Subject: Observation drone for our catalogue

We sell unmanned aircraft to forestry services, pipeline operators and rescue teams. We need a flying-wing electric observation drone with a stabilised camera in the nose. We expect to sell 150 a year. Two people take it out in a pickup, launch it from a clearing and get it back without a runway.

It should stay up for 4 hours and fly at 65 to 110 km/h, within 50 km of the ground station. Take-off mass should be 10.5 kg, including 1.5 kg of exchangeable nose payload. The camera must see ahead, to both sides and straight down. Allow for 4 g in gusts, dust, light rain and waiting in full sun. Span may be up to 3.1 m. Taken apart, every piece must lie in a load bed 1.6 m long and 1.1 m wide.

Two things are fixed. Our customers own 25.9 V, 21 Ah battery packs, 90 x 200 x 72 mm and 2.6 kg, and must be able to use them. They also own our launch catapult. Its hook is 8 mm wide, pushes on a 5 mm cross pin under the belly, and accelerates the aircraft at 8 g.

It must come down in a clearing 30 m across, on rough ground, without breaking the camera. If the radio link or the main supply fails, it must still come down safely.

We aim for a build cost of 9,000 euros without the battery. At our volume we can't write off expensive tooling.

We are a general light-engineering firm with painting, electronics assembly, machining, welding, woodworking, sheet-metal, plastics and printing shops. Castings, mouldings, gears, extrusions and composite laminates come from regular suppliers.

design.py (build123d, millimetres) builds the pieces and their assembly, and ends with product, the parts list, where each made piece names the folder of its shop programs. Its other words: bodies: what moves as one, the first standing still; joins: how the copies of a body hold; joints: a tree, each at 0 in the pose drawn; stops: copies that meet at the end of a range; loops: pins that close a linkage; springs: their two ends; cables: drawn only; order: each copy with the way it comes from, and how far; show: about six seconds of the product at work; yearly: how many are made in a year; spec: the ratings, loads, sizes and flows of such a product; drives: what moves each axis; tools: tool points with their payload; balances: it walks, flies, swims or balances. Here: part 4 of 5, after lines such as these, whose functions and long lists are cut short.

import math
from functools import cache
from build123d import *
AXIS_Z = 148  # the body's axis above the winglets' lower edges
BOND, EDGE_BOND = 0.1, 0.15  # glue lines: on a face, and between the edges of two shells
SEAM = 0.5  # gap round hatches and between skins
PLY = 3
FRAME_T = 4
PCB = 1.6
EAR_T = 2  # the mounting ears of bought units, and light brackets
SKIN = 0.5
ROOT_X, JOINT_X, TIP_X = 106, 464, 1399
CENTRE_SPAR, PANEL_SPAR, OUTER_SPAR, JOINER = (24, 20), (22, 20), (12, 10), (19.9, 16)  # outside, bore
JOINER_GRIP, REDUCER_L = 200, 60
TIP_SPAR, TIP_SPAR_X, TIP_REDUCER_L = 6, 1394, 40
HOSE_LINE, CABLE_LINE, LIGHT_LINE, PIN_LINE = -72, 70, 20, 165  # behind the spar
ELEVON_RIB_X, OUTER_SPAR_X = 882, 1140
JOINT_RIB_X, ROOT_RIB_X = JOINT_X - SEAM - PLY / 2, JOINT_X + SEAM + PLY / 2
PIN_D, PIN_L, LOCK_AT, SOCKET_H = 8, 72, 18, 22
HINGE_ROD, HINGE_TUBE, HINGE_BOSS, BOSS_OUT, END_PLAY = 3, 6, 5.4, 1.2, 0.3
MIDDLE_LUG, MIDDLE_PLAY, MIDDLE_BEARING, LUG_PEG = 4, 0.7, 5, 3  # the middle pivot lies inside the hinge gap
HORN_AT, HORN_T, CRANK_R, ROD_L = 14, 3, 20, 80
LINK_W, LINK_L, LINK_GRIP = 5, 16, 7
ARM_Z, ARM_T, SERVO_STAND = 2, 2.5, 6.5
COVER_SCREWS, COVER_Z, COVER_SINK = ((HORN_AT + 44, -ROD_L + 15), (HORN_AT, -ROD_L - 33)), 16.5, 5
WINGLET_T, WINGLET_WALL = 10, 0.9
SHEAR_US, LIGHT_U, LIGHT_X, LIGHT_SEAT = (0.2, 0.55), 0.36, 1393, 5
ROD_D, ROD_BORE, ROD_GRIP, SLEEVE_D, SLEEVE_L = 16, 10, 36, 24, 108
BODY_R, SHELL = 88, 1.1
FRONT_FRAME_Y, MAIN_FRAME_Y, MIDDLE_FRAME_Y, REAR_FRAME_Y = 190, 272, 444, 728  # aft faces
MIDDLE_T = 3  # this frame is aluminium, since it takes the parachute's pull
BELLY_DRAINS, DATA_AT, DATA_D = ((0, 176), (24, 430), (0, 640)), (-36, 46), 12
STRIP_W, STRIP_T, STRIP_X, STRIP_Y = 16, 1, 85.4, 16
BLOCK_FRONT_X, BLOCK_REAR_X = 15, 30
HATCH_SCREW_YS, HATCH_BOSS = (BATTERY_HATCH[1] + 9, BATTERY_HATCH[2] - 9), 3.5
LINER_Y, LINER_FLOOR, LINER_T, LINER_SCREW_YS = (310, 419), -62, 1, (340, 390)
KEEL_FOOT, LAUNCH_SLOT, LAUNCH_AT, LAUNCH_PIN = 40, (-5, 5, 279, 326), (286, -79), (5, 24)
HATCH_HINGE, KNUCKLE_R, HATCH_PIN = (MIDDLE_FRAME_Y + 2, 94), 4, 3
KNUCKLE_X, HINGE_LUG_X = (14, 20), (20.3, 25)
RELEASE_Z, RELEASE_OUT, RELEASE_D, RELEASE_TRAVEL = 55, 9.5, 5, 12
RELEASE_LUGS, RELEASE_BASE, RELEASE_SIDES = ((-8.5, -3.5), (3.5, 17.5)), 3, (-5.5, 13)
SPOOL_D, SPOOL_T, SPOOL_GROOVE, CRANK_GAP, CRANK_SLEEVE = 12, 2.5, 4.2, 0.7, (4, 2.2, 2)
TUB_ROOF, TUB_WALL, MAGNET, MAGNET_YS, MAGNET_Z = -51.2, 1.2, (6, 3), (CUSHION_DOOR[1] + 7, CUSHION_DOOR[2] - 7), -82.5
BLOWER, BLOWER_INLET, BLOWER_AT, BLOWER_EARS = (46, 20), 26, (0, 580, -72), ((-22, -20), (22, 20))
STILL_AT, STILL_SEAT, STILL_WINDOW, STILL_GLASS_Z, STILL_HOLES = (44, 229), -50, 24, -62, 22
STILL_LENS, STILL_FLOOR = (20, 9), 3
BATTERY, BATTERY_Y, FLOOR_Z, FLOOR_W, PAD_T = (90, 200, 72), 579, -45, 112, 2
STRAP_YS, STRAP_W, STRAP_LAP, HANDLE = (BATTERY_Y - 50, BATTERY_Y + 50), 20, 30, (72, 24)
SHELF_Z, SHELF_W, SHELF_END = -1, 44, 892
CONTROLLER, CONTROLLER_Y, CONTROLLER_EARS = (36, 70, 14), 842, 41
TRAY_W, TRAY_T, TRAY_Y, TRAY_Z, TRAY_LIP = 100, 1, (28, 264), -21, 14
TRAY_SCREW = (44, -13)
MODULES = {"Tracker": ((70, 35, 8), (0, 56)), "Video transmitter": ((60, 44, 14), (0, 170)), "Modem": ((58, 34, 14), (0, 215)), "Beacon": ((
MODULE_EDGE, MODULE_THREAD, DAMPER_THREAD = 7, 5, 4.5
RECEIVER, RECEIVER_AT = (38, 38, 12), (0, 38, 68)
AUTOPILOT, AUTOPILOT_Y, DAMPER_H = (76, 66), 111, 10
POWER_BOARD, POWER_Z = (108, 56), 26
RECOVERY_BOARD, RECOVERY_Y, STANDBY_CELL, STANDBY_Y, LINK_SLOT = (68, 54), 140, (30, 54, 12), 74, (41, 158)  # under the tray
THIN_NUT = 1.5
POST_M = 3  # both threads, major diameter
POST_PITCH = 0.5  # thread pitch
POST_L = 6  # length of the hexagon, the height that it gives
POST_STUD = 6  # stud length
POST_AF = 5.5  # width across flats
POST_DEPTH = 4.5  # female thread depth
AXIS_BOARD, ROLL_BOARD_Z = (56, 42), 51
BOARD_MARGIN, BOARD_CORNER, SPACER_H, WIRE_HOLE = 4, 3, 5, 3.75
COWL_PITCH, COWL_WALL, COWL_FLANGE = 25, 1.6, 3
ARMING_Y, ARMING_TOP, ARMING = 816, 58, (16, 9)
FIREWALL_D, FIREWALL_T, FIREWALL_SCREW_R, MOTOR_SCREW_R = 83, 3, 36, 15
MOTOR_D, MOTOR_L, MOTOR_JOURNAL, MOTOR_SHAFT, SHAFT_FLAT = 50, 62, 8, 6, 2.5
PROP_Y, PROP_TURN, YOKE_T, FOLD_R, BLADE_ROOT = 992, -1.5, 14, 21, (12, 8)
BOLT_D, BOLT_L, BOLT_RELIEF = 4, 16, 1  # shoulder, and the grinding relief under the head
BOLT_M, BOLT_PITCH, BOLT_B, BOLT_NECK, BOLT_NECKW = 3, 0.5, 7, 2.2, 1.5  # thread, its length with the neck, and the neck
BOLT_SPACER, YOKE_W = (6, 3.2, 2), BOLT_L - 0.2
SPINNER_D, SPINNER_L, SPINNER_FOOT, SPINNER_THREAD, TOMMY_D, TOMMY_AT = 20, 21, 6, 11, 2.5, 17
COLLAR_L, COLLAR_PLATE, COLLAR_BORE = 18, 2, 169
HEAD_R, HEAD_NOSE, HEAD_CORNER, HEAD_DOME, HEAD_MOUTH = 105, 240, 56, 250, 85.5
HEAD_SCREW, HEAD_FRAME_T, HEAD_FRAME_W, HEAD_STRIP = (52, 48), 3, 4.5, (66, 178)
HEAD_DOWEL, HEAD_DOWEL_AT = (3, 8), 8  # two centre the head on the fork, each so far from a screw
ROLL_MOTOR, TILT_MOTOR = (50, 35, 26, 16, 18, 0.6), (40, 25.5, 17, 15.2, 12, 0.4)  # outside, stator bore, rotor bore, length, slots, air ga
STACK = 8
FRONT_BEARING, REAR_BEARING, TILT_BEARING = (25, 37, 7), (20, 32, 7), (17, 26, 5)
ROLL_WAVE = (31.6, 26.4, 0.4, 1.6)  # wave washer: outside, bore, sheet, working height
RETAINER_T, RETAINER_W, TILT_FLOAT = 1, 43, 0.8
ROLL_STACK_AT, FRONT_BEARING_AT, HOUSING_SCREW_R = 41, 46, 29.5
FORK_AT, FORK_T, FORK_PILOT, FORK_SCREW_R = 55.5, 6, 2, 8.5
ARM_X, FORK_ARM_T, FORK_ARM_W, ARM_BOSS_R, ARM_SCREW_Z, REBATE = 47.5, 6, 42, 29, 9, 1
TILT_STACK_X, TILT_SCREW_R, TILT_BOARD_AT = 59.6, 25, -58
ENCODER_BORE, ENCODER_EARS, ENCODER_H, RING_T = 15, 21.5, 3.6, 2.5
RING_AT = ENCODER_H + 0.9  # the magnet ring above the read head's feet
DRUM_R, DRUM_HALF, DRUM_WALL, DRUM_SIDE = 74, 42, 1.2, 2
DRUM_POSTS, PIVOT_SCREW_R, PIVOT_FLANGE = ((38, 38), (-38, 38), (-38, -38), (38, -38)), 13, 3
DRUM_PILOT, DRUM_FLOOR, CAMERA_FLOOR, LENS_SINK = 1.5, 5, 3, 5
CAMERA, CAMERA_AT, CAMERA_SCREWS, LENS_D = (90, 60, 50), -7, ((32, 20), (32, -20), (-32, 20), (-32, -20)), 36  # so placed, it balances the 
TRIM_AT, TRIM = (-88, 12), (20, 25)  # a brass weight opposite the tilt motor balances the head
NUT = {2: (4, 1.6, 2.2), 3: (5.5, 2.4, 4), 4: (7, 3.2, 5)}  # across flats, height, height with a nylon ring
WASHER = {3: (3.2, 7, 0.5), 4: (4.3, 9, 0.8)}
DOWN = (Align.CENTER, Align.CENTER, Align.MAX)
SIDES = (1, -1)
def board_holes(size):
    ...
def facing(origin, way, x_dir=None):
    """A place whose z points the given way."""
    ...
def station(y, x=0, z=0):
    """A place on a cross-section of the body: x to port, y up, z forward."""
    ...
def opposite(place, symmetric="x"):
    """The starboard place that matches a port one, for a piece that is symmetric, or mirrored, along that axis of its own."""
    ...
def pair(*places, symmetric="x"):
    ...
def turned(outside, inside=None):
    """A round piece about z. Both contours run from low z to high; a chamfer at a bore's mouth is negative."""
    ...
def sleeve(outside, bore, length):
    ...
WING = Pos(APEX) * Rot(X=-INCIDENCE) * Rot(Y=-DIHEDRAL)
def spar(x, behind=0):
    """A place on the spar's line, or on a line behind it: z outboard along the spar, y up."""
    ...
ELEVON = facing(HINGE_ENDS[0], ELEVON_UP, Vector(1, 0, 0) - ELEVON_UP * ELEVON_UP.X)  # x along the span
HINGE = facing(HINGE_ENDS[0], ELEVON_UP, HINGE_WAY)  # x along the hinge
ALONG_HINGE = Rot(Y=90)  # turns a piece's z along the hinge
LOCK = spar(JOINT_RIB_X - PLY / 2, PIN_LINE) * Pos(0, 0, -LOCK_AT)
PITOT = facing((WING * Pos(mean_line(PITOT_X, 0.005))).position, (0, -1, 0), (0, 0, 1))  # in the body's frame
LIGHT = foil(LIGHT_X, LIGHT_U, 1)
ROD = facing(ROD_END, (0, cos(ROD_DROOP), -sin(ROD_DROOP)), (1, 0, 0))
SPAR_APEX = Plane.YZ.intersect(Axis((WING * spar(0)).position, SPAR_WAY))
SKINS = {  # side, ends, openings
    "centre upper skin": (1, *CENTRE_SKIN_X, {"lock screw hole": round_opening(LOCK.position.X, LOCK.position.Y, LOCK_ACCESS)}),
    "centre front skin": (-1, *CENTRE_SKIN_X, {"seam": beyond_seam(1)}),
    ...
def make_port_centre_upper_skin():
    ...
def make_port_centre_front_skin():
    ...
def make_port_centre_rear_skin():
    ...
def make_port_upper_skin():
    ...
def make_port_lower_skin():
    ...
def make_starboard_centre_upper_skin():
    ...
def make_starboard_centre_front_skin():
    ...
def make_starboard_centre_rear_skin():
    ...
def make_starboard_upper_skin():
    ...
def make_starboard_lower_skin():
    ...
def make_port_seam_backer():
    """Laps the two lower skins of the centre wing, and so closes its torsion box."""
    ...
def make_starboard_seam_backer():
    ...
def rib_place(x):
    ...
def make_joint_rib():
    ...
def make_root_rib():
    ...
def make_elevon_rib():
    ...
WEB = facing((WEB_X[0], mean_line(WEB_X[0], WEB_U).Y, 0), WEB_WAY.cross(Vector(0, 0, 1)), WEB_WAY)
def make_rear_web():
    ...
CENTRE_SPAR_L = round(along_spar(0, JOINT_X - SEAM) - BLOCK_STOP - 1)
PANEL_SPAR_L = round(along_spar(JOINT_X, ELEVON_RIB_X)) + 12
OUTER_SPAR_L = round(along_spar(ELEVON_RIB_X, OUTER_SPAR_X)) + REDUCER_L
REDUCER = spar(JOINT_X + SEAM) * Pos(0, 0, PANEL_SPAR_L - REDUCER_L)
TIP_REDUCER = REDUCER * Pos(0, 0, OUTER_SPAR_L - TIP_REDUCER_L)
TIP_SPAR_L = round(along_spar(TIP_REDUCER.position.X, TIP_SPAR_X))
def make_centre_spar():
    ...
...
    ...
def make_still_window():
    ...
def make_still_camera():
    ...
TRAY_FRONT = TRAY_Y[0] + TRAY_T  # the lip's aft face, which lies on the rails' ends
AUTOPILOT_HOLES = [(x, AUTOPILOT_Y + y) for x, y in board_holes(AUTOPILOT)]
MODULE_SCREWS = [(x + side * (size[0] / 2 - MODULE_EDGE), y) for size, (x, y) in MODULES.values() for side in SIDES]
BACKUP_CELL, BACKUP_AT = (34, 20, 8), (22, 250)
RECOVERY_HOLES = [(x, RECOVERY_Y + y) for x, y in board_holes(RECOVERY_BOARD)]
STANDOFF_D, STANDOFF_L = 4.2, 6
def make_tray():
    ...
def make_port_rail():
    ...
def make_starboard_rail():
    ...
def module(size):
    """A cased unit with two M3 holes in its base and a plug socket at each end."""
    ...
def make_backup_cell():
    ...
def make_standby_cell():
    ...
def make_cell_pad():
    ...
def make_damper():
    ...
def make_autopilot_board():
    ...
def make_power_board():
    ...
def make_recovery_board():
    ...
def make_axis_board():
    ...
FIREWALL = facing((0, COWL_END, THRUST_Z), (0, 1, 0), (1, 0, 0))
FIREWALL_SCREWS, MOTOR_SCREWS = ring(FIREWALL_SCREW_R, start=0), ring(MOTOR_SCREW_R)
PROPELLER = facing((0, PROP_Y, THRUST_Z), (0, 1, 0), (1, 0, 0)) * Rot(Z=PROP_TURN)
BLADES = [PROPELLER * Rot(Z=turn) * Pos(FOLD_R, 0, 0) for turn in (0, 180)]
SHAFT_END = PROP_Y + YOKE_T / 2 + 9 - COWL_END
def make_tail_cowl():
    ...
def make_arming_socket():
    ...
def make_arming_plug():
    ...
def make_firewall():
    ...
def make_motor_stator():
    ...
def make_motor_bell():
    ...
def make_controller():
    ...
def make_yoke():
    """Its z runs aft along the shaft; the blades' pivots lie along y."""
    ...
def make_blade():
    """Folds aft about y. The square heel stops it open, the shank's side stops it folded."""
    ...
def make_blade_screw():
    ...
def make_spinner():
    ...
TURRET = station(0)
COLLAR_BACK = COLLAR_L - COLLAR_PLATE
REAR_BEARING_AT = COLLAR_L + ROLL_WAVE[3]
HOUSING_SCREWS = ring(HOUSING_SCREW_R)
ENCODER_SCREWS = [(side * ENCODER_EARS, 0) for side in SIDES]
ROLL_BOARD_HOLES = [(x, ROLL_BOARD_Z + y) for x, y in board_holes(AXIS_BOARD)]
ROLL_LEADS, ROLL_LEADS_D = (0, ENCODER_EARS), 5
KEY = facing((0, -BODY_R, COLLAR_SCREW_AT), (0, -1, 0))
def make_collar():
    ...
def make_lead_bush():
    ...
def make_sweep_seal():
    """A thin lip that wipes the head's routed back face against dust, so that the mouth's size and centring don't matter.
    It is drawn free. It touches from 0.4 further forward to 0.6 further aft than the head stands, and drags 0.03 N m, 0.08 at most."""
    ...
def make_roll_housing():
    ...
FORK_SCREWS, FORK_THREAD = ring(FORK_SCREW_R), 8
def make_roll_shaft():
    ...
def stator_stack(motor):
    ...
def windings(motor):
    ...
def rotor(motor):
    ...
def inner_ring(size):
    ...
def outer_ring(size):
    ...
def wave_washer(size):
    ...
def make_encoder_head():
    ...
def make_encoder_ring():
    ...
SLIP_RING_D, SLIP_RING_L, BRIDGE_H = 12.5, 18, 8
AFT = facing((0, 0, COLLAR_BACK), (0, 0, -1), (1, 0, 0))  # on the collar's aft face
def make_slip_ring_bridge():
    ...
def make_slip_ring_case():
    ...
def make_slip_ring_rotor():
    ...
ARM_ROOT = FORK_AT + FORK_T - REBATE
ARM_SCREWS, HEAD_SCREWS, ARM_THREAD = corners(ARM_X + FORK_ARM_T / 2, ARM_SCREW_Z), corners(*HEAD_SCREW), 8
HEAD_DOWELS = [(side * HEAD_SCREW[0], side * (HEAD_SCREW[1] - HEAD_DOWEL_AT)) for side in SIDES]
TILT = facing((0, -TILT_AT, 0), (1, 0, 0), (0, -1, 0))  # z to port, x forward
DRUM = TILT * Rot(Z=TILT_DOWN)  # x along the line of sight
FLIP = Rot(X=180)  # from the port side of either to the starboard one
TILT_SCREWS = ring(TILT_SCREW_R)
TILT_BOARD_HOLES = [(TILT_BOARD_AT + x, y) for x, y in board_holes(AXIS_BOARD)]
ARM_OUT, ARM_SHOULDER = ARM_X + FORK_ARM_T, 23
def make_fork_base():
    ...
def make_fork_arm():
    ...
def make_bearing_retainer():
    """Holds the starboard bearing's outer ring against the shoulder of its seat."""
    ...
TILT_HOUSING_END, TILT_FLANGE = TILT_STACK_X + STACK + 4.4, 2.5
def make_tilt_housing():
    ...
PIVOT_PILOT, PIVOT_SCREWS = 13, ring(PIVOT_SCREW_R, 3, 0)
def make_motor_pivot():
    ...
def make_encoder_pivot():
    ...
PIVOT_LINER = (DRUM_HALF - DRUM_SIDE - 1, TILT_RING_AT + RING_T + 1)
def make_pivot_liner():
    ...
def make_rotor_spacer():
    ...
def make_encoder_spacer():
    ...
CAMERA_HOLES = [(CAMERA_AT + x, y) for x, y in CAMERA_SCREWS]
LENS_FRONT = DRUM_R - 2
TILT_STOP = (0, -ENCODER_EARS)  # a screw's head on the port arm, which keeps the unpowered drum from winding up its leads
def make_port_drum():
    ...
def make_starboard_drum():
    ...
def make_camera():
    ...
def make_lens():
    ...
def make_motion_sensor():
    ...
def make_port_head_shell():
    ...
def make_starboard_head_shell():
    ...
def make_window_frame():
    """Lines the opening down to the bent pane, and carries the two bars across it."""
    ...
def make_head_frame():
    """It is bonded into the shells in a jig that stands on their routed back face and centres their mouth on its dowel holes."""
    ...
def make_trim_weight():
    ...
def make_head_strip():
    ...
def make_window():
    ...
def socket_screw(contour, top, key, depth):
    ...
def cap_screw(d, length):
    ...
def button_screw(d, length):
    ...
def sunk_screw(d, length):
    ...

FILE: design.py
@cache
def set_screw(d, length):
    return socket_screw([(d, -length, 0.12 * d), (d, 0)], 0, d / 2, min(3, length / 2))


@cache
def tapping_screw():
    with BuildPart() as screw:
        add(turned([(0.4, -6.5), (2.2, -4.74), (2.2, 0), (4.2, 0), (4.2, 1.06), (2.8, 1.83)]))
        with Locations((0, 0, 1.83)):
            Box(2.2, 0.5, 2, mode=Mode.SUBTRACT)
            Box(0.5, 2.2, 2, mode=Mode.SUBTRACT)
    return screw.part


@cache
def nut(d, high=None):
    across, high = NUT[d][0], high or NUT[d][1]
    with BuildPart() as hexagon:
        with BuildSketch():
            RegularPolygon(across / 2, 6, major_radius=False)
            Circle(d / 2, mode=Mode.SUBTRACT)
        extrude(amount=high)
    return hexagon.part


@cache
def lock_nut(d):
    across, high, top = NUT[d]
    with BuildPart() as locking:
        add(nut(d))
        add(turned([(0.94 * across, high), (0.8 * across, top)], [(d, high), (d, top)]))  # the nylon ring's cup
    return locking.part


@cache
def washer(d):
    return sleeve(WASHER[d][1], WASHER[d][0], WASHER[d][2])


@cache
def insert(d, length):
    return turned([(d + 1, -length), (d + 1, 0)], [(d, -length), (d, 0)])


@cache
def dowel(d, length):
    return turned([(d, 0, 0.3), (d, length, 0.3)])


def make_spacer():
    return turned([(6, 0, 0.2), (6, SPACER_H, 0.2)], [(3.2, 0), (3.2, SPACER_H)])


def make_post_standoff():
    up, down = (Align.CENTER, Align.CENTER, Align.MIN), (Align.CENTER, Align.CENTER, Align.MAX)
    with BuildPart() as standoff:
        Cylinder(0.59 * POST_AF, POST_L, align=up)
        chamfer(standoff.edges().filter_by(GeomType.CIRCLE), 0.08 * POST_AF)  # turned ends, which cut the hexagon's corners
        with BuildSketch():
            RegularPolygon(POST_AF / 2, 6, major_radius=False, rotation=30)
        extrude(amount=POST_L, mode=Mode.INTERSECT)
        with Locations((0, 0, POST_L)):
            Cylinder(POST_M / 2, POST_DEPTH, align=down, mode=Mode.SUBTRACT)  # female thread, at its major diameter
        Cylinder(POST_M / 2 - 0.65 * POST_PITCH, 1.5 * POST_PITCH, align=down)  # undercut
        with Locations((0, 0, -1.5 * POST_PITCH)):
            Cylinder(POST_M / 2, POST_STUD - 1.5 * POST_PITCH, align=down)  # stud
        chamfer(standoff.edges().group_by(Axis.Z)[0], 0.6 * POST_PITCH)
    return standoff.part


def make_standoff():
    return sleeve(STANDOFF_D, 3, STANDOFF_L)


def make_magnet():
    return turned([(MAGNET[0], 0, 0.2), (*MAGNET, 0.2)])


def make_light():
    with BuildPart() as led:
        add(turned([(5.8, 0), (5.8, 1), (5, 1), (5, 6.1)]))
        with Locations((0, 0, 6.1)):
            Sphere(2.49)
        Box(3, 0.5, 4, align=DOWN)
    return led.part


# ---------------------------------------------------------------- places

ABOVE, BELOW, AHEAD, ASTERN, PORT, STARBOARD = (0, 0, 1), (0, 0, -1), (0, -1, 0), (0, 1, 0), (1, 0, 0), (-1, 0, 0)
BODY = Pos(0, 0, AXIS_Z)
ON_WING, ON_TURRET = BODY * WING, BODY * TURRET
ON_ELEVON, ON_PIVOT = ON_WING * ELEVON, ON_WING * HINGE
ON_TILT, ON_DRUM, ON_AFT = BODY * TILT, BODY * DRUM, ON_TURRET * AFT
ON_FIREWALL, ON_PROPELLER = BODY * FIREWALL, BODY * PROPELLER
ON_POWER = BODY * station(REAR_FRAME_Y - FRAME_T, 0, POWER_Z)
ON_RELEASE = BODY * RELEASE_BLOCK
ARM_FACES = [ON_TILT * side * Pos(0, 0, ARM_X) for side in (Location(), FLIP)]
ENCODERS = [ON_AFT, ON_TILT * FLIP * Pos(0, 0, ARM_OUT) * Rot(Z=90)]
SERVOS = [*pair(ON_PIVOT * SERVO, symmetric="y"), BODY * LATCH_SERVO, BODY * RELEASE_SERVO]
SERVO_ARMS = [*pair(ON_PIVOT * SERVO_ARM, symmetric="y"), BODY * LATCH_SERVO * Rot(Z=90), BODY * RELEASE_ARM]
CRANK_PIN = SERVO_ARMS[3] * Pos(CRANK_R, 0, ARM_Z + ARM_T)
LINKS = pair(*(ON_PIVOT * end for end in LINK_ENDS), symmetric="y")
FRAME_SEATS = [BODY * station(FRONT_FRAME_Y - FRAME_T, side * BLOCK_FRONT_X, SPAR_APEX.Z) for side in SIDES] + [BODY * station(MAIN_FRAME_Y, side * BLOCK_REAR_X, SPAR_APEX.Z) * FLIP for side in SIDES]
RELEASE_SEATS = [ON_RELEASE * Pos(x, 0, -MIDDLE_T) * FLIP for x in RELEASE_SCREW_XS]
POWER_SEATS = [ON_POWER * Pos(x, y, 0) for x, y in board_holes(POWER_BOARD)]
SHELF_SEATS = [BODY * Pos(x, y, SHELF_Z - PLY) * FLIP for x, y in CONTROLLER_SCREWS]
COWL_SEATS = [BODY * TAIL_FACE * Pos(x, y, 0) * FLIP for x, y in TAIL_SCREWS]
HATCH_SEATS = [BODY * Pos(0, y, hatch_top(y)) for y in HATCH_SCREW_YS]
HEAD_SEATS = [ON_TURRET * Pos(x, y, ARM_ROOT) * FLIP for x, y in HEAD_SCREWS]
DRUM_SEATS = [ON_DRUM * Pos(x, y, -DRUM_PILOT) * FLIP for x, y in DRUM_POSTS]
TRAY_SEATS = [BODY * station(TRAY_FRONT, side * TRAY_SCREW[0], TRAY_SCREW[1]) for side in SIDES]
LOCK_SEATS = pair(ON_WING * Pos(LOCK.position) * Pos(0, 0, SOCKET_H / 2))
PIN_SOCKETS = [ON_WING * Pos(spar(JOINT_RIB_X - PLY / 2, PIN_LINE).position) * Rot(Z=180), ON_WING * Pos(spar(ROOT_RIB_X + PLY / 2, PIN_LINE).position)]
BLADE_PIVOTS = [BODY * blade * Rot(X=90) for blade in BLADES]
BLADE_SHOULDERS = [at * Pos(0, 0, YOKE_W / 2 - BOLT_L) for at in BLADE_PIVOTS]
ON_RETAINER = ARM_FACES[1] * FLIP
TILT_BEARINGS = [ARM_FACES[0] * Pos(0, 0, -TILT_FLOAT), ARM_FACES[1]]
ROLL_BOARD_FEET = [ON_TURRET * Pos(x, y, COLLAR_L) * FLIP for x, y in ROLL_BOARD_HOLES]
TILT_BOARD_FEET = [ARM_FACES[1] * Pos(x, y, FORK_ARM_T) for x, y in TILT_BOARD_HOLES]
AXIS_BOARDS = [ON_TURRET * Pos(0, ROLL_BOARD_Z, COLLAR_L - STANDOFF_L) * FLIP, ARM_FACES[1] * Pos(TILT_BOARD_AT, 0, FORK_ARM_T + SPACER_H)]


def up(place, z):
    return place * Pos(0, 0, z)


def ribs_at(x):
    return pair(ON_WING * rib_place(x), symmetric="z")


def on_tray(x, y, z=0):
    return BODY * Pos(x, y, TRAY_Z + z)


RECOVERY_FEET = [on_tray(x, y) * FLIP for x, y in RECOVERY_HOLES]
ON_RECOVERY, ON_STANDBY = on_tray(0, RECOVERY_Y, -STANDOFF_L) * FLIP, on_tray(0, STANDBY_Y, -TRAY_T) * FLIP
ON_TRIM = ON_TURRET * Pos(*TRIM_AT, ARM_ROOT) * FLIP
STRAP_TOPS = [BODY * station(y, 0, FLOOR_Z - PLY + STRAP_H) for y in STRAP_YS]


if __name__ == "__main__":
    assembly = Compound(children=[
        BODY * make_lower_shell(),  # Lower shell-1
        BODY * make_upper_shell(),  # Upper shell-1
        *[at * make_seam_strip() for at in pair(BODY * facing((STRIP_X, STRIP_Y, 0), (1, 0, 0), (0, 1, 0)), symmetric="y")],  # Seam strip
        BODY * station(FRONT_FRAME_Y) * make_front_frame(),  # Front frame-1
        BODY * station(MAIN_FRAME_Y) * make_main_frame(),  # Main frame-1
        BODY * station(MIDDLE_FRAME_Y) * make_middle_frame(),  # Middle frame-1
        BODY * station(MIDDLE_FRAME_Y, *DATA_AT) * FLIP * make_data_socket(),  # Data socket-1
        BODY * station(REAR_FRAME_Y) * make_rear_frame(),  # Rear frame-1
        BODY * Pos(SPAR_APEX) * make_spar_block(),  # Spar block-1
        *[at * washer(4) for at in FRAME_SEATS],  # Frame washer
        *[up(at, WASHER[4][2]) * cap_screw(4, 12) for at in FRAME_SEATS],  # Frame screw
        ON_TURRET * make_nose_ring(),  # Nose ring-1
        *[ON_TURRET * at * insert(4, 6) for at in NOSE_INSERTS],  # Nose insert
        BODY * make_tail_frame(),  # Tail frame-1

        BODY * Pos(0, 0, FLOOR_Z - PLY) * make_battery_floor(),  # Battery floor-1
        *[BODY * station(y, 0, FLOOR_Z) * make_battery_stop() for y in STOP_YS],  # Battery stop
        *[BODY * facing((0, y, FLOOR_Z), (toe, 0, 0), (0, toe, 0)) * make_battery_gusset() for y, toe in GUSSET_YS],  # Battery gusset
        BODY * Pos(0, BATTERY_Y, FLOOR_Z) * make_battery_pad(),  # Battery pad-1
        BODY * Pos(0, BATTERY_Y, FLOOR_Z + PAD_T) * make_battery(),  # Battery-1
        *[at * make_strap() for at in STRAP_TOPS],  # Battery strap
        *[at * Pos(0, -STRAP_LAP, 0) * FLIP * make_strap_closure() for at in STRAP_TOPS],  # Strap closure
        BODY * make_battery_coaming(),  # Battery coaming-1
        BODY * make_hatch_gasket(),  # Hatch gasket-1
        BODY * make_battery_hatch(),  # Battery hatch-1
        *[up(at, -HATCH_BOSS) * insert(3, 4) for at in HATCH_SEATS],  # Hatch insert
        *[at * sunk_screw(3, 8) for at in HATCH_SEATS],  # Hatch screw
        up(ON_POWER, POST_L) * make_power_board(),  # Power board-1
        *[at * make_post_standoff() for at in POWER_SEATS],  # Power post
        *[up(at * FLIP, FRAME_T) * nut(3, THIN_NUT) for at in POWER_SEATS],  # Post nut
        *[up(at, POST_L + PCB) * cap_screw(3, 5) for at in POWER_SEATS],  # Power screw
        *[at * washer(3) for at in SHELF_SEATS],  # Washer M3
        *[up(at, WASHER[3][2]) * lock_nut(3) for at in SHELF_SEATS],  # Lock nut M3
        BODY * Pos(0, 0, SHELF_Z - PLY) * make_controller_shelf(),  # Controller shelf-1
        BODY * Pos(0, CONTROLLER_Y, SHELF_Z) * make_controller(),  # Motor controller-1
        *[BODY * Pos(x, y, SHELF_Z + EAR_T) * cap_screw(3, 10) for x, y in CONTROLLER_SCREWS],  # Controller screw

        BODY * make_keel(),  # Keel-1
        up(BODY * Pos(0, *LAUNCH_AT) * ALONG_HINGE, -LAUNCH_PIN[1] / 2) * dowel(*LAUNCH_PIN),  # Launch pin-1
        *[BODY * Pos(0, y, LINER_FOOT) * insert(3, 4) for y in LINER_SCREW_YS],  # Keel insert
        BODY * make_parachute_coaming(),  # Parachute coaming-1
        BODY * make_parachute_liner(),  # Parachute liner-1
        *[BODY * Pos(0, y, LINER_FLOOR) * sunk_screw(3, 8) for y in LINER_SCREW_YS],  # Liner screw
        BODY * Pos(0, sum(LINER_Y) / 2, LINER_FLOOR) * make_parachute(),  # Parachute-1
        BODY * Pos(0, sum(LINER_Y) / 2, PACK_TOP) * make_pilot_chute(),  # Pilot chute-1
        BODY * make_parachute_hatch(),  # Parachute hatch-1
        BODY * make_hatch_bracket(),  # Hatch bracket-1
        up(BODY * HATCH_AXIS * ALONG_HINGE, -HINGE_LUG_X[1]) * dowel(HATCH_PIN, 2 * HINGE_LUG_X[1]),  # Hatch pin-1
        BODY * HATCH_AXIS * rib_place(-SPRING_L / 2) * make_hatch_spring(),  # Hatch spring-1
        *[at * make_servo_mount() for at in SERVOS[2:]],  # Servo mount
        ON_RELEASE * make_release_block(),  # Release block-1
        up(ON_RELEASE, RELEASE_OUT) * ALONG_HINGE * make_release_pin(),  # Release pin-1
        *[ON_RELEASE * Pos(x, 0, RELEASE_BASE) * cap_screw(4, 14) for x in RELEASE_SCREW_XS],  # Release screw
        *[at * washer(4) for at in RELEASE_SEATS],  # Release washer
        *[up(at, WASHER[4][2]) * lock_nut(4) for at in RELEASE_SEATS],  # Release nut
        CRANK_PIN * sleeve(*CRANK_SLEEVE),  # Crank sleeve-1
        up(CRANK_PIN, CRANK_SLEEVE[2]) * cap_screw(2, 5),  # Crank pin-1
        BODY * make_cushion_tub(),  # Cushion tub-1
        BODY * make_cushion_door(),  # Cushion door-1
        *[BODY * Pos(0, y, z) * make_magnet() for z in (MAGNET_Z + BOND, MAGNET_Z - MAGNET[1]) for y in MAGNET_YS],  # Magnet
        BODY * Pos(0, CUSHION_Y, TUB_ROOF) * make_air_cushion(),  # Air cushion-1
        BODY * Pos(BLOWER_AT) * make_blower(),  # Blower-1
        *[BODY * Pos(x, y, BLOWER_AT[2] + EAR_T) * tapping_screw() for x, y in BLOWER_SCREWS],  # Blower screw
        BODY * make_camera_cradle(),  # Camera cradle-1
        BODY * Pos(*STILL_AT, STILL_GLASS_Z) * make_still_window(),  # Still window-1
        BODY * Pos(*STILL_AT, STILL_SEAT) * make_still_camera(),  # Still camera-1
        *[BODY * Pos(x, y, STILL_SEAT - STILL_FLOOR) * FLIP * cap_screw(3, 8) for x, y in STILL_SCREWS],  # Cradle screw

        BODY * make_port_rail(),  # Port rail-1
        BODY * make_starboard_rail(),  # Starboard rail-1
        BODY * make_tray(),  # Tray-1
        *[at * insert(3, 4) for at in TRAY_SEATS],  # Rail insert
        *[up(at, TRAY_T) * button_screw(3, 6) for at in TRAY_SEATS],  # Tray screw
        on_tray(*MODULES["Tracker"][1]) * module(MODULES["Tracker"][0]),  # Tracker-1
        on_tray(*MODULES["Video transmitter"][1]) * module(MODULES["Video transmitter"][0]),  # Video transmitter-1
        on_tray(*MODULES["Modem"][1]) * module(MODULES["Modem"][0]),  # Modem-1
        on_tray(*MODULES["Beacon"][1]) * module(MODULES["Beacon"][0]),  # Beacon-1
        *[at * make_cell_pad() for at in (on_tray(*BACKUP_AT), *(ON_STANDBY * Pos(0, side * STANDBY_CELL[1] / 4, 0) for side in SIDES))],  # Cell pad
        on_tray(*BACKUP_AT, PAD_T) * make_backup_cell(),  # Backup cell-1
        *[on_tray(x, y) * make_damper() for x, y in AUTOPILOT_HOLES],  # Damper
        *[on_tray(x, y, -TRAY_T) * FLIP * button_screw(3, 5) for x, y in MODULE_SCREWS + AUTOPILOT_HOLES],  # Module screw
        on_tray(0, AUTOPILOT_Y, DAMPER_H) * make_autopilot_board(),  # Autopilot board-1
        *[on_tray(x, y, DAMPER_H + PCB) * button_screw(3, 5) for x, y in AUTOPILOT_HOLES],  # Autopilot screw
        up(ON_STANDBY, PAD_T) * make_standby_cell(),  # Standby cell-1
        *[at * make_standoff() for at in RECOVERY_FEET],  # Tray standoff
        ON_RECOVERY * make_recovery_board(),  # Recovery board-1
        *[up(at, STANDOFF_L + PCB) * button_screw(3, 6) for at in RECOVERY_FEET],  # Recovery screw
        BODY * Pos(RECEIVER_AT) * module(RECEIVER),  # Satellite receiver-1
        *[BODY * Pos(x, y, RECEIVER_AT[2] - EAR_T) * FLIP * button_screw(3, 6) for x, y in RECEIVER_SCREWS],  # Receiver screw

        BODY * make_tail_cowl(),  # Tail cowl-1
        *[at * insert(3, 4) for at in COWL_SEATS],  # Tail insert
        *[up(at, COWL_FLANGE) * cap_screw(3, 8) for at in COWL_SEATS],  # Cowl screw
        BODY * Pos(0, ARMING_Y, ARMING_TOP) * make_arming_socket(),  # Arming socket-1
        BODY * Pos(0, ARMING_Y, ARMING_TOP) * make_arming_plug(),  # Arming plug-1
        ON_FIREWALL * make_firewall(),  # Firewall-1
        *[ON_FIREWALL * Pos(x, y, 0) * insert(3, 4) for x, y in FIREWALL_SCREWS],  # Cowl insert
        *[ON_FIREWALL * Pos(x, y, FIREWALL_T) * button_screw(3, 8) for x, y in FIREWALL_SCREWS],  # Firewall screw
        ON_FIREWALL * make_motor_stator(),  # Motor stator-1
        ON_FIREWALL * Rot(Z=PROP_TURN) * make_motor_bell(),  # Motor bell-1
        *[ON_FIREWALL * Pos(x, y, FIREWALL_T) * button_screw(4, 8) for x, y in MOTOR_SCREWS],  # Motor screw
        ON_PROPELLER * make_yoke(),  # Yoke-1
        *[up(ON_PROPELLER * Rot(X=side * 90), SHAFT_FLAT + 5) * set_screw(4, 5) for side in SIDES],  # Yoke screw
        *[BODY * at * make_blade() for at in BLADES],  # Blade
        *[at * make_blade_screw() for at in BLADE_SHOULDERS],  # Blade screw
        *[at * FLIP * sleeve(*BOLT_SPACER) for at in BLADE_SHOULDERS],  # Blade spacer
        *[up(at * FLIP, BOLT_SPACER[2]) * lock_nut(3) for at in BLADE_SHOULDERS],  # Blade nut
        up(ON_PROPELLER, YOKE_T / 2) * make_spinner(),  # Spinner-1

        BODY * make_port_front_fairing(),  # Port front fairing-1
        BODY * make_starboard_front_fairing(),  # Starboard front fairing-1
        BODY * make_port_rear_fairing(),  # Port rear fairing-1
        BODY * make_starboard_rear_fairing(),  # Starboard rear fairing-1
        ON_WING * make_pitot_mount(),  # Pitot mount-1
        BODY * PITOT * make_pitot(),  # Pitot tube-1
        *[at * make_centre_spar() for at in pair(ON_WING * spar(JOINT_X - SEAM), symmetric="y")],  # Centre spar
        ON_WING * make_port_centre_core(),  # Port centre core-1
        opposite(ON_WING) * make_starboard_centre_core(),  # Starboard centre core-1
        *[at * make_joint_rib() for at in ribs_at(JOINT_RIB_X)],  # Joint rib
        *[at * make_pin_socket() for at in pair(*PIN_SOCKETS, symmetric="z")],  # Pin socket
        *[at * insert(4, 6) for at in LOCK_SEATS],  # Lock insert
        *[at * button_screw(4, 20) for at in LOCK_SEATS],  # Lock screw
        *[at * make_wing_socket() for at in pair(ON_WING * spar(JOINT_X, CABLE_LINE))],  # Wing socket
        ON_WING * make_port_seam_backer(),  # Port seam backer-1
        opposite(ON_WING) * make_starboard_seam_backer(),  # Starboard seam backer-1
        ON_WING * make_port_hard_point(),  # Port hard point-1
        opposite(ON_WING) * make_starboard_hard_point(),  # Starboard hard point-1
        ON_WING * make_port_centre_upper_skin(),  # Port centre upper skin-1
        ON_WING * make_port_centre_front_skin(),  # Port centre front skin-1
        ON_WING * make_port_centre_rear_skin(),  # Port centre rear skin-1
        opposite(ON_WING) * make_starboard_centre_upper_skin(),  # Starboard centre upper skin-1
        opposite(ON_WING) * make_starboard_centre_front_skin(),  # Starboard centre front skin-1
        opposite(ON_WING) * make_starboard_centre_rear_skin(),  # Starboard centre rear skin-1
        BODY * ROD * make_port_rod_fairing(),  # Port rod fairing-1
        opposite(BODY * ROD) * make_starboard_rod_fairing(),  # Starboard rod fairing-1
        *[up(at, -ROD_GRIP) * make_rod() for at in pair(BODY * ROD)],  # Rod
        *[up(at, -ROD_GRIP - 8) * make_aerial() for at in pair(BODY * ROD)],  # Aerial
        *[at * make_rod_sleeve() for at in pair(BODY * ROD)],  # Rod sleeve

        ON_WING * make_port_lower_skin(),  # Port lower skin-1
        ON_WING * make_port_upper_skin(),  # Port upper skin-1
        opposite(ON_WING) * make_starboard_lower_skin(),  # Starboard lower skin-1
        opposite(ON_WING) * make_starboard_upper_skin(),  # Starboard upper skin-1
        *[at * make_panel_spar() for at in pair(ON_WING * spar(JOINT_X + SEAM), symmetric="y")],  # Panel spar
        *[at * make_joiner() for at in pair(ON_WING * spar(JOINT_X))],  # Joiner
        *[at * make_spar_reducer() for at in pair(ON_WING * REDUCER)],  # Spar reducer
        *[at * make_outer_spar() for at in pair(ON_WING * REDUCER)],  # Outer spar
        *[at * make_tip_reducer() for at in pair(ON_WING * TIP_REDUCER)],  # Tip reducer
        *[at * make_tip_spar() for at in pair(ON_WING * TIP_REDUCER)],  # Tip spar
        *[at * make_root_rib() for at in ribs_at(ROOT_RIB_X)],  # Root rib
        ON_WING * make_port_inner_core(),  # Port inner core-1
        opposite(ON_WING) * make_starboard_inner_core(),  # Starboard inner core-1
        *[at * make_elevon_rib() for at in ribs_at(ELEVON_RIB_X)],  # Elevon rib
        ON_WING * make_port_outer_core(),  # Port outer core-1
        opposite(ON_WING) * make_starboard_outer_core(),  # Starboard outer core-1
        *[at * make_rear_web() for at in pair(ON_WING * WEB, symmetric="z")],  # Rear web

        *[at * make_incidence_pin() for at in pair(ON_WING * spar(JOINT_X, PIN_LINE))],  # Incidence pin
        *[at * make_wing_plug() for at in pair(ON_WING * spar(JOINT_X, CABLE_LINE))],  # Wing plug
        ON_WING * make_port_tip_rib(),  # Port tip rib-1
        opposite(ON_WING) * make_starboard_tip_rib(),  # Starboard tip rib-1
        up(ON_WING * Pos(LIGHT), -LIGHT_SEAT) * make_light(),  # Port light-1
        opposite(up(ON_WING * Pos(LIGHT), -LIGHT_SEAT)) * make_light(),  # Starboard light-1
        BODY * WINGLET_PLACE * make_port_winglet(),  # Port winglet-1
        opposite(BODY * WINGLET_PLACE) * make_starboard_winglet(),  # Starboard winglet-1
        *[at * make_winglet_panel() for at in pair(up(BODY * WINGLET_PLACE, SKIN / 2), symmetric="z")],  # Winglet panel
        *[at * make_winglet_aerial() for at in pair(BODY * FIN_AERIAL_AT, symmetric="z")],  # Winglet aerial
        *[BODY * at * insert(3, 4) for at in pair(*SHEAR_SCREWS)],  # Tip insert
        *[up(BODY * at, WINGLET_T) * sunk_screw(3, 16) for at in pair(*SHEAR_SCREWS)],  # Winglet screw

        *[at * make_elevon_shell_a() for at in pair(ON_ELEVON, symmetric="z")],  # Elevon shell A
        *[at * make_elevon_shell_b() for at in pair(ON_ELEVON, symmetric="z")],  # Elevon shell B
        ON_ELEVON * make_port_horn_rib(),  # Port horn rib-1
        opposite(ON_ELEVON) * make_starboard_horn_rib(),  # Starboard horn rib-1
        *[at * make_elevon_end_rib() for at in pair(ON_ELEVON, symmetric="z")],  # Elevon end rib
        *[at * make_inner_elevon_frame() for at in pair(ON_ELEVON, symmetric="z")],  # Inner elevon frame
        *[at * make_outer_elevon_frame() for at in pair(ON_ELEVON, symmetric="z")],  # Outer elevon frame
        *[at * make_hinge_tube() for at in pair(*(up(ON_ELEVON * middle_bearing(side) * FLIP, MIDDLE_BEARING + BOND) for side in (-1, 1)))],  # Hinge tube
        *[at * make_hinge_lug() for at in pair(ON_WING * LUG, symmetric="z")],  # Hinge lug
        *[at * make_hinge_rod() for at in pair(up(ON_PIVOT * ALONG_HINGE, HINGE_ROD_FROM))],  # Hinge rod
        *[at * make_hinge_block() for at in pair(ON_ELEVON, symmetric="z")],  # Hinge block
        ON_PIVOT * make_port_servo_frame(),  # Port servo frame-1
        opposite(ON_PIVOT) * make_starboard_servo_frame(),  # Starboard servo frame-1
        ON_PIVOT * make_port_servo_cover(),  # Port servo cover-1
        opposite(ON_PIVOT) * make_starboard_servo_cover(),  # Starboard servo cover-1
        *[at * tapping_screw() for at in pair(*(ON_PIVOT * Pos(x, y, COVER_Z - COVER_SINK) for x, y in COVER_SCREWS))],  # Cover screw
        *[at * make_servo_case() for at in SERVOS],  # Servo
        *[at * make_servo_output() for at in SERVO_ARMS],  # Servo arm
        *[at * tapping_screw() for at in pair(*(SERVOS[0] * lug for lug in SERVO_SCREWS)) + [servo * lug for servo in SERVOS[2:] for lug in SERVO_SCREWS]],  # Servo screw
        *[at * make_link_eye() for at in LINKS],  # Link eye
        *[at * make_link_ball() for at in LINKS],  # Link ball
        *[at * make_pushrod() for at in pair(up(LINKS[1] * Rot(Y=-90), LINK_GRIP - LINK_L))],  # Pushrod
        *[up(at * ALONG_HINGE, LINK_L) * nut(2) for at in LINKS],  # Jam nut
        *[at * cap_screw(2, 10) for at in pair(up(LINKS[0] * FLIP, LINK_W / 2))],  # Arm screw
        *[at * lock_nut(2) for at in pair(up(LINKS[0], LINK_W / 2 + ARM_T))],  # Arm nut
        *[at * cap_screw(2, 12) for at in pair(up(LINKS[1], LINK_W / 2))],  # Horn screw
        *[at * lock_nut(2) for at in pair(up(LINKS[1] * FLIP, LINK_W / 2 + HORN_T))],  # Horn nut

        ON_TURRET * make_collar(),  # Collar-1
        *[ON_TURRET * at * sunk_screw(4, 10) for at in COLLAR_SCREWS],  # Collar screw
        up(ON_TURRET * KEY, -6.2) * dowel(3, 6),  # Collar key-1
        ON_TURRET * Pos(*ROLL_LEADS, COLLAR_BACK - 0.5) * make_lead_bush(),  # Lead bush-1
        up(ON_TURRET, COLLAR_L) * make_sweep_seal(),  # Sweep seal-1
        ON_TURRET * make_roll_housing(),  # Roll housing-1
        *[ON_AFT * Pos(x, y, 0) * cap_screw(3, 6) for x, y in HOUSING_SCREWS],  # Roll housing screw
        ON_TURRET * make_roll_shaft(),  # Roll shaft-1
        up(ON_TURRET, ROLL_STACK_AT - STACK) * stator_stack(ROLL_MOTOR),  # Roll stator-1
        up(ON_TURRET, ROLL_STACK_AT - STACK) * windings(ROLL_MOTOR),  # Roll windings-1
        up(ON_TURRET, ROLL_STACK_AT - STACK) * rotor(ROLL_MOTOR),  # Roll rotor-1
        up(ON_TURRET, FRONT_BEARING_AT) * inner_ring(FRONT_BEARING),  # Front bearing inner-1
        up(ON_TURRET, FRONT_BEARING_AT) * outer_ring(FRONT_BEARING),  # Front bearing outer-1
        up(ON_TURRET, REAR_BEARING_AT) * inner_ring(REAR_BEARING),  # Rear bearing inner-1
        up(ON_TURRET, REAR_BEARING_AT) * outer_ring(REAR_BEARING),  # Rear bearing outer-1
        up(ON_TURRET, COLLAR_L) * wave_washer(ROLL_WAVE),  # Roll wave washer-1
        *[at * make_encoder_head() for at in ENCODERS],  # Encoder head
        *[up(at, RING_AT) * make_encoder_ring() for at in ENCODERS],  # Encoder ring
        up(ON_AFT, ENCODER_H) * make_slip_ring_bridge(),  # Slip ring bridge-1
        *[ON_AFT * Pos(x, y, ENCODER_H + BRIDGE_H) * cap_screw(3, 16) for x, y in ENCODER_SCREWS],  # Bridge screw
        up(ON_AFT, ENCODER_H + BRIDGE_H - EAR_T) * make_slip_ring_case(),  # Slip ring case-1
        up(ON_AFT, ENCODER_H + BRIDGE_H - EAR_T) * make_slip_ring_rotor(),  # Slip ring rotor-1
        *[at * make_standoff() for at in ROLL_BOARD_FEET],  # Standoff
        *[at * make_spacer() for at in TILT_BOARD_FEET],  # Tilt spacer
        *[at * make_axis_board() for at in AXIS_BOARDS],  # Axis board
        *[up(at, STANDOFF_L + PCB) * button_screw(3, 6) for at in ROLL_BOARD_FEET],  # Roll board screw
        *[up(at, SPACER_H + PCB) * button_screw(3, 12) for at in TILT_BOARD_FEET],  # Tilt board screw
        up(ON_TURRET, FORK_AT) * make_fork_base(),  # Fork base-1
        *[ON_TURRET * Pos(x, y, FORK_AT + FORK_T) * cap_screw(3, 10) for x, y in FORK_SCREWS],  # Fork screw
        *[ON_TURRET * Pos(x, y, FORK_AT) * dowel(*HEAD_DOWEL) for x, y in HEAD_DOWELS],  # Head dowel
        *[at * make_fork_arm() for at in ARM_FACES],  # Fork arm
        *[ON_TURRET * Pos(x, y, FORK_AT) * FLIP * cap_screw(3, 12) for x, y in ARM_SCREWS],  # Fork arm screw
        *[at * inner_ring(TILT_BEARING) for at in TILT_BEARINGS],  # Tilt bearing inner
        *[at * outer_ring(TILT_BEARING) for at in TILT_BEARINGS],  # Tilt bearing outer
        ON_RETAINER * make_bearing_retainer(),  # Bearing retainer-1
        *[ON_RETAINER * Pos(x, y, RETAINER_T) * button_screw(3, 6) for x, y in TILT_SCREWS],  # Retainer screw
        ARM_FACES[0] * Pos(TILT_STOP) * FLIP * cap_screw(3, 5),  # Tilt stop-1
        ON_TILT * make_tilt_housing(),  # Tilt housing-1
        *[ON_TILT * Pos(x, y, ARM_OUT + TILT_FLANGE) * cap_screw(3, 8) for x, y in TILT_SCREWS],  # Tilt housing screw
        up(ON_TILT, TILT_STACK_X) * stator_stack(TILT_MOTOR),  # Tilt stator-1
        up(ON_TILT, TILT_STACK_X) * windings(TILT_MOTOR),  # Tilt windings-1
        up(ON_DRUM, TILT_STACK_X) * rotor(TILT_MOTOR),  # Tilt rotor-1
        *[ENCODERS[1] * Pos(x, y, ENCODER_H) * cap_screw(3, 8) for x, y in ENCODER_SCREWS],  # Encoder screw
        ON_DRUM * make_motor_pivot(),  # Motor pivot-1
        ON_DRUM * make_rotor_spacer(),  # Rotor spacer-1
        ON_DRUM * FLIP * make_encoder_pivot(),  # Encoder pivot-1
        ON_DRUM * FLIP * make_encoder_spacer(),  # Encoder spacer-1
        *[at * make_pivot_liner() for at in (up(ON_DRUM * FLIP, PIVOT_LINER[0]), up(ON_TURRET, FORK_AT + FORK_T + 1) * FLIP)],  # Pivot liner
        *[side * Pos(x, y, DRUM_HALF - DRUM_SIDE) * FLIP * cap_screw(3, 5) for side in (ON_DRUM, ON_DRUM * FLIP) for x, y in PIVOT_SCREWS],  # Pivot screw
        ON_DRUM * make_port_drum(),  # Port drum-1
        ON_DRUM * FLIP * make_starboard_drum(),  # Starboard drum-1
        *[at * insert(3, 4) for at in DRUM_SEATS],  # Drum insert
        *[up(at, DRUM_FLOOR - DRUM_PILOT) * cap_screw(3, 8) for at in DRUM_SEATS],  # Drum screw
        ON_DRUM * make_camera(),  # Camera-1
        up(ON_DRUM * ALONG_HINGE, LENS_FRONT - LENS_SINK) * make_lens(),  # Lens-1
        *[ON_DRUM * Pos(x, y, CAMERA[2] / 2 + CAMERA_FLOOR) * cap_screw(3, 8) for x, y in CAMERA_HOLES],  # Camera screw
        ON_DRUM * Pos(CAMERA_AT, -CAMERA[1] / 2, 0) * Rot(X=90) * make_motion_sensor(),  # Motion sensor-1
        BODY * make_port_head_shell(),  # Port head shell-1
        BODY * make_starboard_head_shell(),  # Starboard head shell-1
        BODY * facing((0, -HEAD_STRIP[0], HEAD_R - SHELL - SEAM), BELOW, AHEAD) * make_head_strip(),  # Head strip-1
        up(ON_TURRET, ARM_ROOT) * make_head_frame(),  # Head frame-1
        ON_TRIM * make_trim_weight(),  # Trim weight-1
        up(ON_TRIM, TRIM[1]) * cap_screw(4, 30),  # Trim screw-1
        BODY * make_window_frame(),  # Window frame-1
        BODY * make_window(),  # Window-1
        *[up(at, ARM_ROOT - FORK_AT) * cap_screw(3, 8) for at in HEAD_SEATS],  # Head screw
    ])


# ---------------------------------------------------------------- pieces

GREY, BLACK = "#d9dadc paint", "#141414 paint"
ALLOY, STEEL, NYLON, SHEET = "aluminium 6061-T6", "stainless steel 303", "PA12", "PC"
HANDS = ((1, "Port"), (2, "Starboard"))  # the number of a shared piece's copy, and the name of a handed piece


def made(material, finish, *names, **more):
    return {name: {"folder": name.lower().replace(" ", "_"), "material": material, "finish": finish, **more} for name in names}


def handed(*names):
    return [f"{hand} {name}" for name in names for _, hand in HANDS]


def standard(what, *names, **more):
    return {name: {"bought": what, **more} for name in names}


def unit(what, material, finish, grams, **more):
    return {"bought": what, "material": material, "finish": finish, "grams": grams, **more}


def carbon(size, length, grams):
    return unit(f"carbon fibre tube {size[0]} x {size[1]}, cut to {length:.0f}", "carbon fibre", "black plastic", grams)


def thread(d, places, depth, male=False):
    """Threads that begin at the places and run along their -z."""
    return [{"male": male, "d": d, "pitch": {2: 0.4, 3: 0.5, 4: 0.7, 6: 1}[d], "from": list(at.position), "to": list(up(at, -depth).position)} for at in places]


def at_level(points, z):
    return [Pos(x, y, z) for x, y in points]


def cased(what, size, grams):
    return unit(what, "aluminium", "#3a3d40 paint", grams, threads=thread(3, [Pos(side * (size[0] / 2 - MODULE_EDGE), 0, 0) * FLIP for side in SIDES], MODULE_THREAD))


SERVO_NAME = "digital wing servo 12 x 30 x 35, steel gears, 7.4 V, 2.2 N m"
MOTOR_NAME = "brushless outrunner motor 4330, 350 KV, 26 V 1000 W, shaft 8 with a propeller seat 6 and M6 end"
ROLL_NAME = "frameless torque motor 50 x 8, bore 26, 12 V, 0.25 N m"
TILT_NAME = "frameless torque motor 40 x 8, bore 17, 12 V, 0.1 N m"
ENCODER_NAME = "absolute magnetic ring encoder, bore 15, 17 bit, 5 V"
SLIP_RING_NAME = "capsule slip ring 12.5 mm, 18 ways, 2 A"

PIECES = {
    **made(SHEET, GREY, "Upper shell", "Lower shell", "Elevon shell A", "Elevon shell B", "Winglet panel", *handed(*SKINS)),
    **made(SHEET, GREY, *handed("head shell"), inside=BLACK),
    **made(SHEET, "clear", "Seam strip", "Head strip"),
    **made("plywood", "birch", "Front frame", "Main frame", "Rear frame", "Battery floor", "Battery stop", "Battery gusset", "Controller shelf",
           "Joint rib", "Root rib", "Elevon rib", "Rear web"),
    **made("foam", "white foam", *handed("centre core", "inner core", "outer core")),
    **made(NYLON, GREY, "Window frame", "Tail cowl", "Battery hatch", "Parachute hatch", "Hatch bracket", "Cushion door", "Elevon end rib", "Pitot mount",
           *handed("front fairing", "rear fairing", "rod fairing", "tip rib", "winglet", "horn rib", "servo cover")),
    **made(NYLON, BLACK, *handed("drum")),
    **made(NYLON, "white plastic", "Nose ring", "Tail frame", "Battery coaming", "Parachute coaming", "Parachute liner", "Keel", "Servo mount", "Cushion tub", "Camera cradle",
           "Pin socket", "Hinge block", "Hinge lug", "Inner elevon frame", "Outer elevon frame", "Slip ring bridge", *handed("rail", "servo frame", "seam backer", "hard point")),
    **made(ALLOY, "aluminium", "Release block", "Rotor spacer", "Encoder spacer", "Roll shaft", "Motor pivot", "Encoder pivot", "Head frame"),
    **made(ALLOY, "anodised aluminium", "Roll housing", "Fork base", "Fork arm", "Tilt housing", "Firewall", "Middle frame", "Spar block", "Spar reducer", "Tip reducer"),
    **made(ALLOY, BLACK, "Collar", "Yoke", "Spinner"),
    **made("aluminium 5052-H32", "aluminium", "Tray", "Bearing retainer"),
    **made(STEEL, "stainless steel", "Incidence pin", "Release pin"),
    **made("brass C360", "brass", "Trim weight"),
    **made("phenolic laminate", "black plastic", "Rod"),
    **made("acrylic", "#1c1912 clear", "Window"),
    **made("acrylic", "clear", "Still window"),
    **made("foam", "black foam", "Battery pad", "Cell pad"),
    **made("felt", "black felt", "Sweep seal"),
    **made("FR4", "green", "Power board", "Autopilot board", "Recovery board", "Axis board"),

    "Centre spar": carbon(CENTRE_SPAR, CENTRE_SPAR_L, 109),
    "Panel spar": carbon(PANEL_SPAR, PANEL_SPAR_L, 49),
    "Outer spar": carbon(OUTER_SPAR, OUTER_SPAR_L, 19),
    "Tip spar": unit(f"carbon fibre rod {TIP_SPAR}, cut to {TIP_SPAR_L}", "carbon fibre", "black plastic", 13.7),
    "Joiner": carbon(JOINER, 2 * JOINER_GRIP, 68),
    "Hinge tube": carbon((HINGE_TUBE, HINGE_TUBE - 2), HINGE_TUBE_L, 6.1),
    "Hinge rod": unit(f"carbon fibre rod {HINGE_ROD}, cut to {HINGE_ROD_L}", "carbon fibre", "black plastic", 6.3),
    "Battery": unit("lithium-polymer pack 7S 25.9 V 21 Ah, with protection, thermistor and lifting loop", "lithium-polymer cells", "#24447c plastic", 2600),
    "Standby cell": unit("lithium iron phosphate pack 2S 6.6 V 700 mAh, 7 A, with protection, balancer and thermistor", "lithium iron phosphate cells", "#24447c plastic", 42),
    "Backup cell": unit("lithium-polymer cell 3.7 V 600 mAh, with protection and thermistor", "lithium-polymer cell", "aluminium", 14),
    "Battery strap": unit("hook-and-loop tape 20, loop side, cut to 245", "fabric", "black fabric", 4),
    "Strap closure": unit("hook-and-loop tape 20, hook side, cut to 155", "fabric", "black fabric", 3),
    "Hatch gasket": unit("soft EPDM sponge tape 3 x 2, self-adhesive, cut to 685", "foam", "black foam", 0.6),
    "Data socket": unit("USB Type-C panel socket 12 mm, with lead", "nylon", "black plastic", 5),
    "Crank sleeve": unit("steel spacer M2 x 2, plain, outside 4", "stainless steel", "stainless steel", 0.14),
    "Parachute": unit("recovery parachute for 12 kg, packed, with riser and bridle", "fabric", "#e8661a fabric", 450),
    "Pilot chute": unit("spring-loaded pilot chute, spring 60 x 160, 30 N packed", "fabric", "#e8661a fabric", 40),
    "Air cushion": unit("landing air bag, folded", "fabric", "#70747a fabric", 90),
    "Blower": unit("high-pressure blower 46 x 20, 7.4 V 20 W, 4.5 kPa", "PBT", "black plastic", 55),  # 21 N on the door even from the standby cell; its magnets hold 16 N
    "Hatch spring": unit("torsion spring 1 x 8, 22 coils, legs 13, wound up 230 deg as fitted", "stainless spring steel", "bright steel", 3.4, flexible=True),
    "Servo": unit(SERVO_NAME, "aluminium", "#8e1c1c paint", 33),
    "Servo arm": unit(SERVO_NAME, "aluminium", "aluminium", 3.5, threads=thread(2, [Pos(CRANK_R, 0, ARM_Z + ARM_T)], ARM_T)),
    "Link eye": unit("ball link M2, ball 4", "nylon", "black plastic", 0.4, threads=thread(2, [Pos(LINK_L, 0, 0) * ALONG_HINGE], LINK_GRIP + 2)),
    "Link ball": unit("ball link M2, ball 4", "brass", "brass", 0.4),
    "Motor stator": unit(MOTOR_NAME, "laminated silicon steel and copper", BLACK, 235, threads=thread(4, at_level(MOTOR_SCREWS, 0), 7)),
    "Motor bell": unit(MOTOR_NAME, "steel", BLACK, 150, threads=thread(MOTOR_SHAFT, [Pos(0, 0, SHAFT_END)], SPINNER_THREAD, male=True)),
    "Motor controller": unit("brushless speed controller 60 A, 8S, with brake", "aluminium", BLACK, 70),
    "Blade": unit("folding propeller blade 15 x 10, root 8, bore 4", "carbon fibre", "black plastic", 14),
    "Blade screw": unit("shoulder screw 4 x 16, M3, 12.9", "alloy steel 12.9", "blackened steel", 2.7, threads=thread(BOLT_M, [Pos(0, 0, -BOLT_NECKW)], BOLT_B - BOLT_NECKW, male=True)),
    "Blade spacer": unit("steel spacer M3 x 2, plain, outside 6", "stainless steel", "stainless steel", 0.32),
    "Arming socket": unit("anti-spark panel socket 60 A, 2 poles", "nylon", "black plastic", 6),
    "Arming plug": unit("arming plug with 60 A fuse link", "nylon", "#c0281e plastic", 6),
    "Wing socket": unit("circular socket 15 mm, 5 poles, 5 A, and one coaxial contact, keyed", "nylon", "black plastic", 6),
    "Wing plug": unit("circular plug 15 mm, 5 poles, 5 A, and one coaxial contact, keyed", "nylon", "black plastic", 6),
    "Pitot tube": unit("pitot-static probe 6 x 190, two barbs for 2 mm hose", "aluminium", "aluminium", 11),
    "Aerial": unit("sleeve dipole aerial 10 x 134, 50 ohm", "brass and PTFE", "brass", 14),
    "Winglet aerial": unit("flat dipole aerial 130 x 12, 50 ohm, with lead and slide-on plug", "FR4", "green", 4),
    "Rod sleeve": unit("rubber grip 24 x 108 for a 16 mm tube", "rubber", "black rubber", 32),
    "Lead bush": unit("PVC sleeving 5 x 3.5, cut to 6", "PVC", "black plastic", 0.07),
    "Pivot liner": unit("PVC sleeving 9 x 8, cut to 22.5", "PVC", "black plastic", 0.4),
    "Damper": unit("rubber buffer mount 7 x 10 M3, two tapped holes", "rubber", "black rubber", 1.5, threads=thread(3, [Pos(0, 0, DAMPER_H), FLIP], DAMPER_THREAD)),
    "Tracker": cased("video processing and tracking module, 5 V 5 W", MODULES["Tracker"][0], 35),
    "Video transmitter": cased("digital video transmitter with two aerial ports, 12 V 10 W", MODULES["Video transmitter"][0], 60),
    "Modem": cased("telemetry modem with two aerial ports, 5 V 3 W", MODULES["Modem"][0], 45),
    "Beacon": cased("locator beacon, 3.7 V 0.2 W", MODULES["Beacon"][0], 15),
    "Satellite receiver": cased("satellite receiver with patch aerial and magnetometer, 5 V 0.4 W", RECEIVER, 28),
    "Still camera": unit("still camera module 16 megapixels, 5 V 2 W", "aluminium", "black plastic", 85, threads=thread(3, [Pos(0, side * STILL_HOLES, 0) * FLIP for side in SIDES], 6)),
    "Camera": unit("zoom block camera 10x, 12 V 4 W", "aluminium and glass", "black plastic", 330, threads=thread(3, at_level(CAMERA_HOLES, CAMERA[2] / 2), 6)),
    "Lens": unit("zoom block camera 10x, 12 V 4 W", "glass", "#39404a gloss plastic", 6),
    "Motion sensor": unit("inertial sensor module 22 x 22, 5 V 0.1 W", "plastic", "black plastic", 4),
    "Roll stator": unit(ROLL_NAME, "laminated silicon steel", "steel", 39.6),
    "Roll windings": unit(ROLL_NAME, "copper, potted", "copper", 43),
    "Roll rotor": unit(ROLL_NAME, "steel ring with neodymium magnets", "nickel", 32.5),
    "Tilt stator": unit(TILT_NAME, "laminated silicon steel", "steel", 29.5),
    "Tilt windings": unit(TILT_NAME, "copper, potted", "copper", 30),
    "Tilt rotor": unit(TILT_NAME, "steel ring with neodymium magnets", "nickel", 22.4),
    "Encoder head": unit(ENCODER_NAME, "FR4", "green", 3),
    "Encoder ring": unit(ENCODER_NAME, "stainless steel with a magnet track", "steel", 7),
    "Slip ring case": unit(SLIP_RING_NAME, "PC", "black plastic", 7),
    "Slip ring rotor": unit(SLIP_RING_NAME, "PC", "black plastic", 2),
    "Roll wave washer": unit("wave spring washer for bearing 6201, 31.6 x 26.4 x 0.4, 50 N", "spring steel", "bright steel", 0.744, flexible=True),
    **standard("aluminium round spacer M3 x 5, plain, outside 6", "Tilt spacer", material="aluminium", finish="plain aluminium", grams=0.27),
    "Power post": unit("male-female hexagon standoff M3 x 6 + 6, 5.5 across flats, brass", "brass", "brass", 1.41,
                       threads=thread(POST_M, [Pos(0, 0, -1.5 * POST_PITCH)], POST_STUD - 1.5 * POST_PITCH, male=True) + thread(POST_M, [Pos(0, 0, POST_L)], POST_DEPTH)),
    **standard("BEARING 6805", "Front bearing inner", "Front bearing outer"),
    **standard("BEARING 6804", "Rear bearing inner", "Rear bearing outer"),
    **standard("BEARING 6803", "Tilt bearing inner", "Tilt bearing outer"),
    **standard("LED 5", "Port light", finish="#e02020 clear"),
    **standard("LED 5", "Starboard light", finish="#20c040 clear"),
    **standard("MAGNET 6x3", "Magnet"),
    **standard("STANDOFF M3x6", "Standoff", "Tray standoff"),
    **standard("INSERT M3x4", "Hatch insert", "Keel insert", "Rail insert", "Tail insert", "Cowl insert", "Tip insert", "Drum insert"),
    **standard("INSERT M4x6", "Nose insert", "Lock insert"),
    **standard("ISO2338 3x6", "Collar key"),
    **standard("ISO2338 3x8", "Head dowel"),
    **standard("ISO2338 3x50", "Hatch pin"),
    **standard("ISO2338 5x24", "Launch pin"),
    **standard(f"ROD M2x{PUSHROD_L}", "Pushrod"),
    **standard("TAPPING 2.2x6.5", "Servo screw", "Cover screw", "Blower screw"),
    **standard("ISO4762 M2x5", "Crank pin"),
    **standard("ISO4762 M2x10", "Arm screw"),
    **standard("ISO4762 M2x12", "Horn screw"),
    **standard("ISO4762 M3x5", "Pivot screw", "Tilt stop", "Power screw"),
    **standard("ISO4762 M3x6", "Roll housing screw"),
    **standard("ISO4762 M3x8", "Cowl screw", "Tilt housing screw", "Encoder screw", "Drum screw", "Camera screw", "Head screw", "Cradle screw"),
    **standard("ISO4762 M3x10", "Controller screw", "Fork screw"),
    **standard("ISO4762 M3x12", "Fork arm screw"),
    **standard("ISO4762 M3x16", "Bridge screw"),
    **standard("ISO4762 M4x12", "Frame screw"),
    **standard("ISO4762 M4x14", "Release screw"),
    **standard("ISO4762 M4x30", "Trim screw"),
    **standard("ISO7380 M3x5", "Module screw", "Autopilot screw"),
    **standard("ISO7380 M3x6", "Tray screw", "Receiver screw", "Recovery screw", "Roll board screw", "Retainer screw"),
    **standard("ISO7380 M3x8", "Firewall screw"),
    **standard("ISO7380 M3x12", "Tilt board screw"),
    **standard("ISO7380 M4x8", "Motor screw"),
    **standard("ISO7380 M4x20", "Lock screw"),
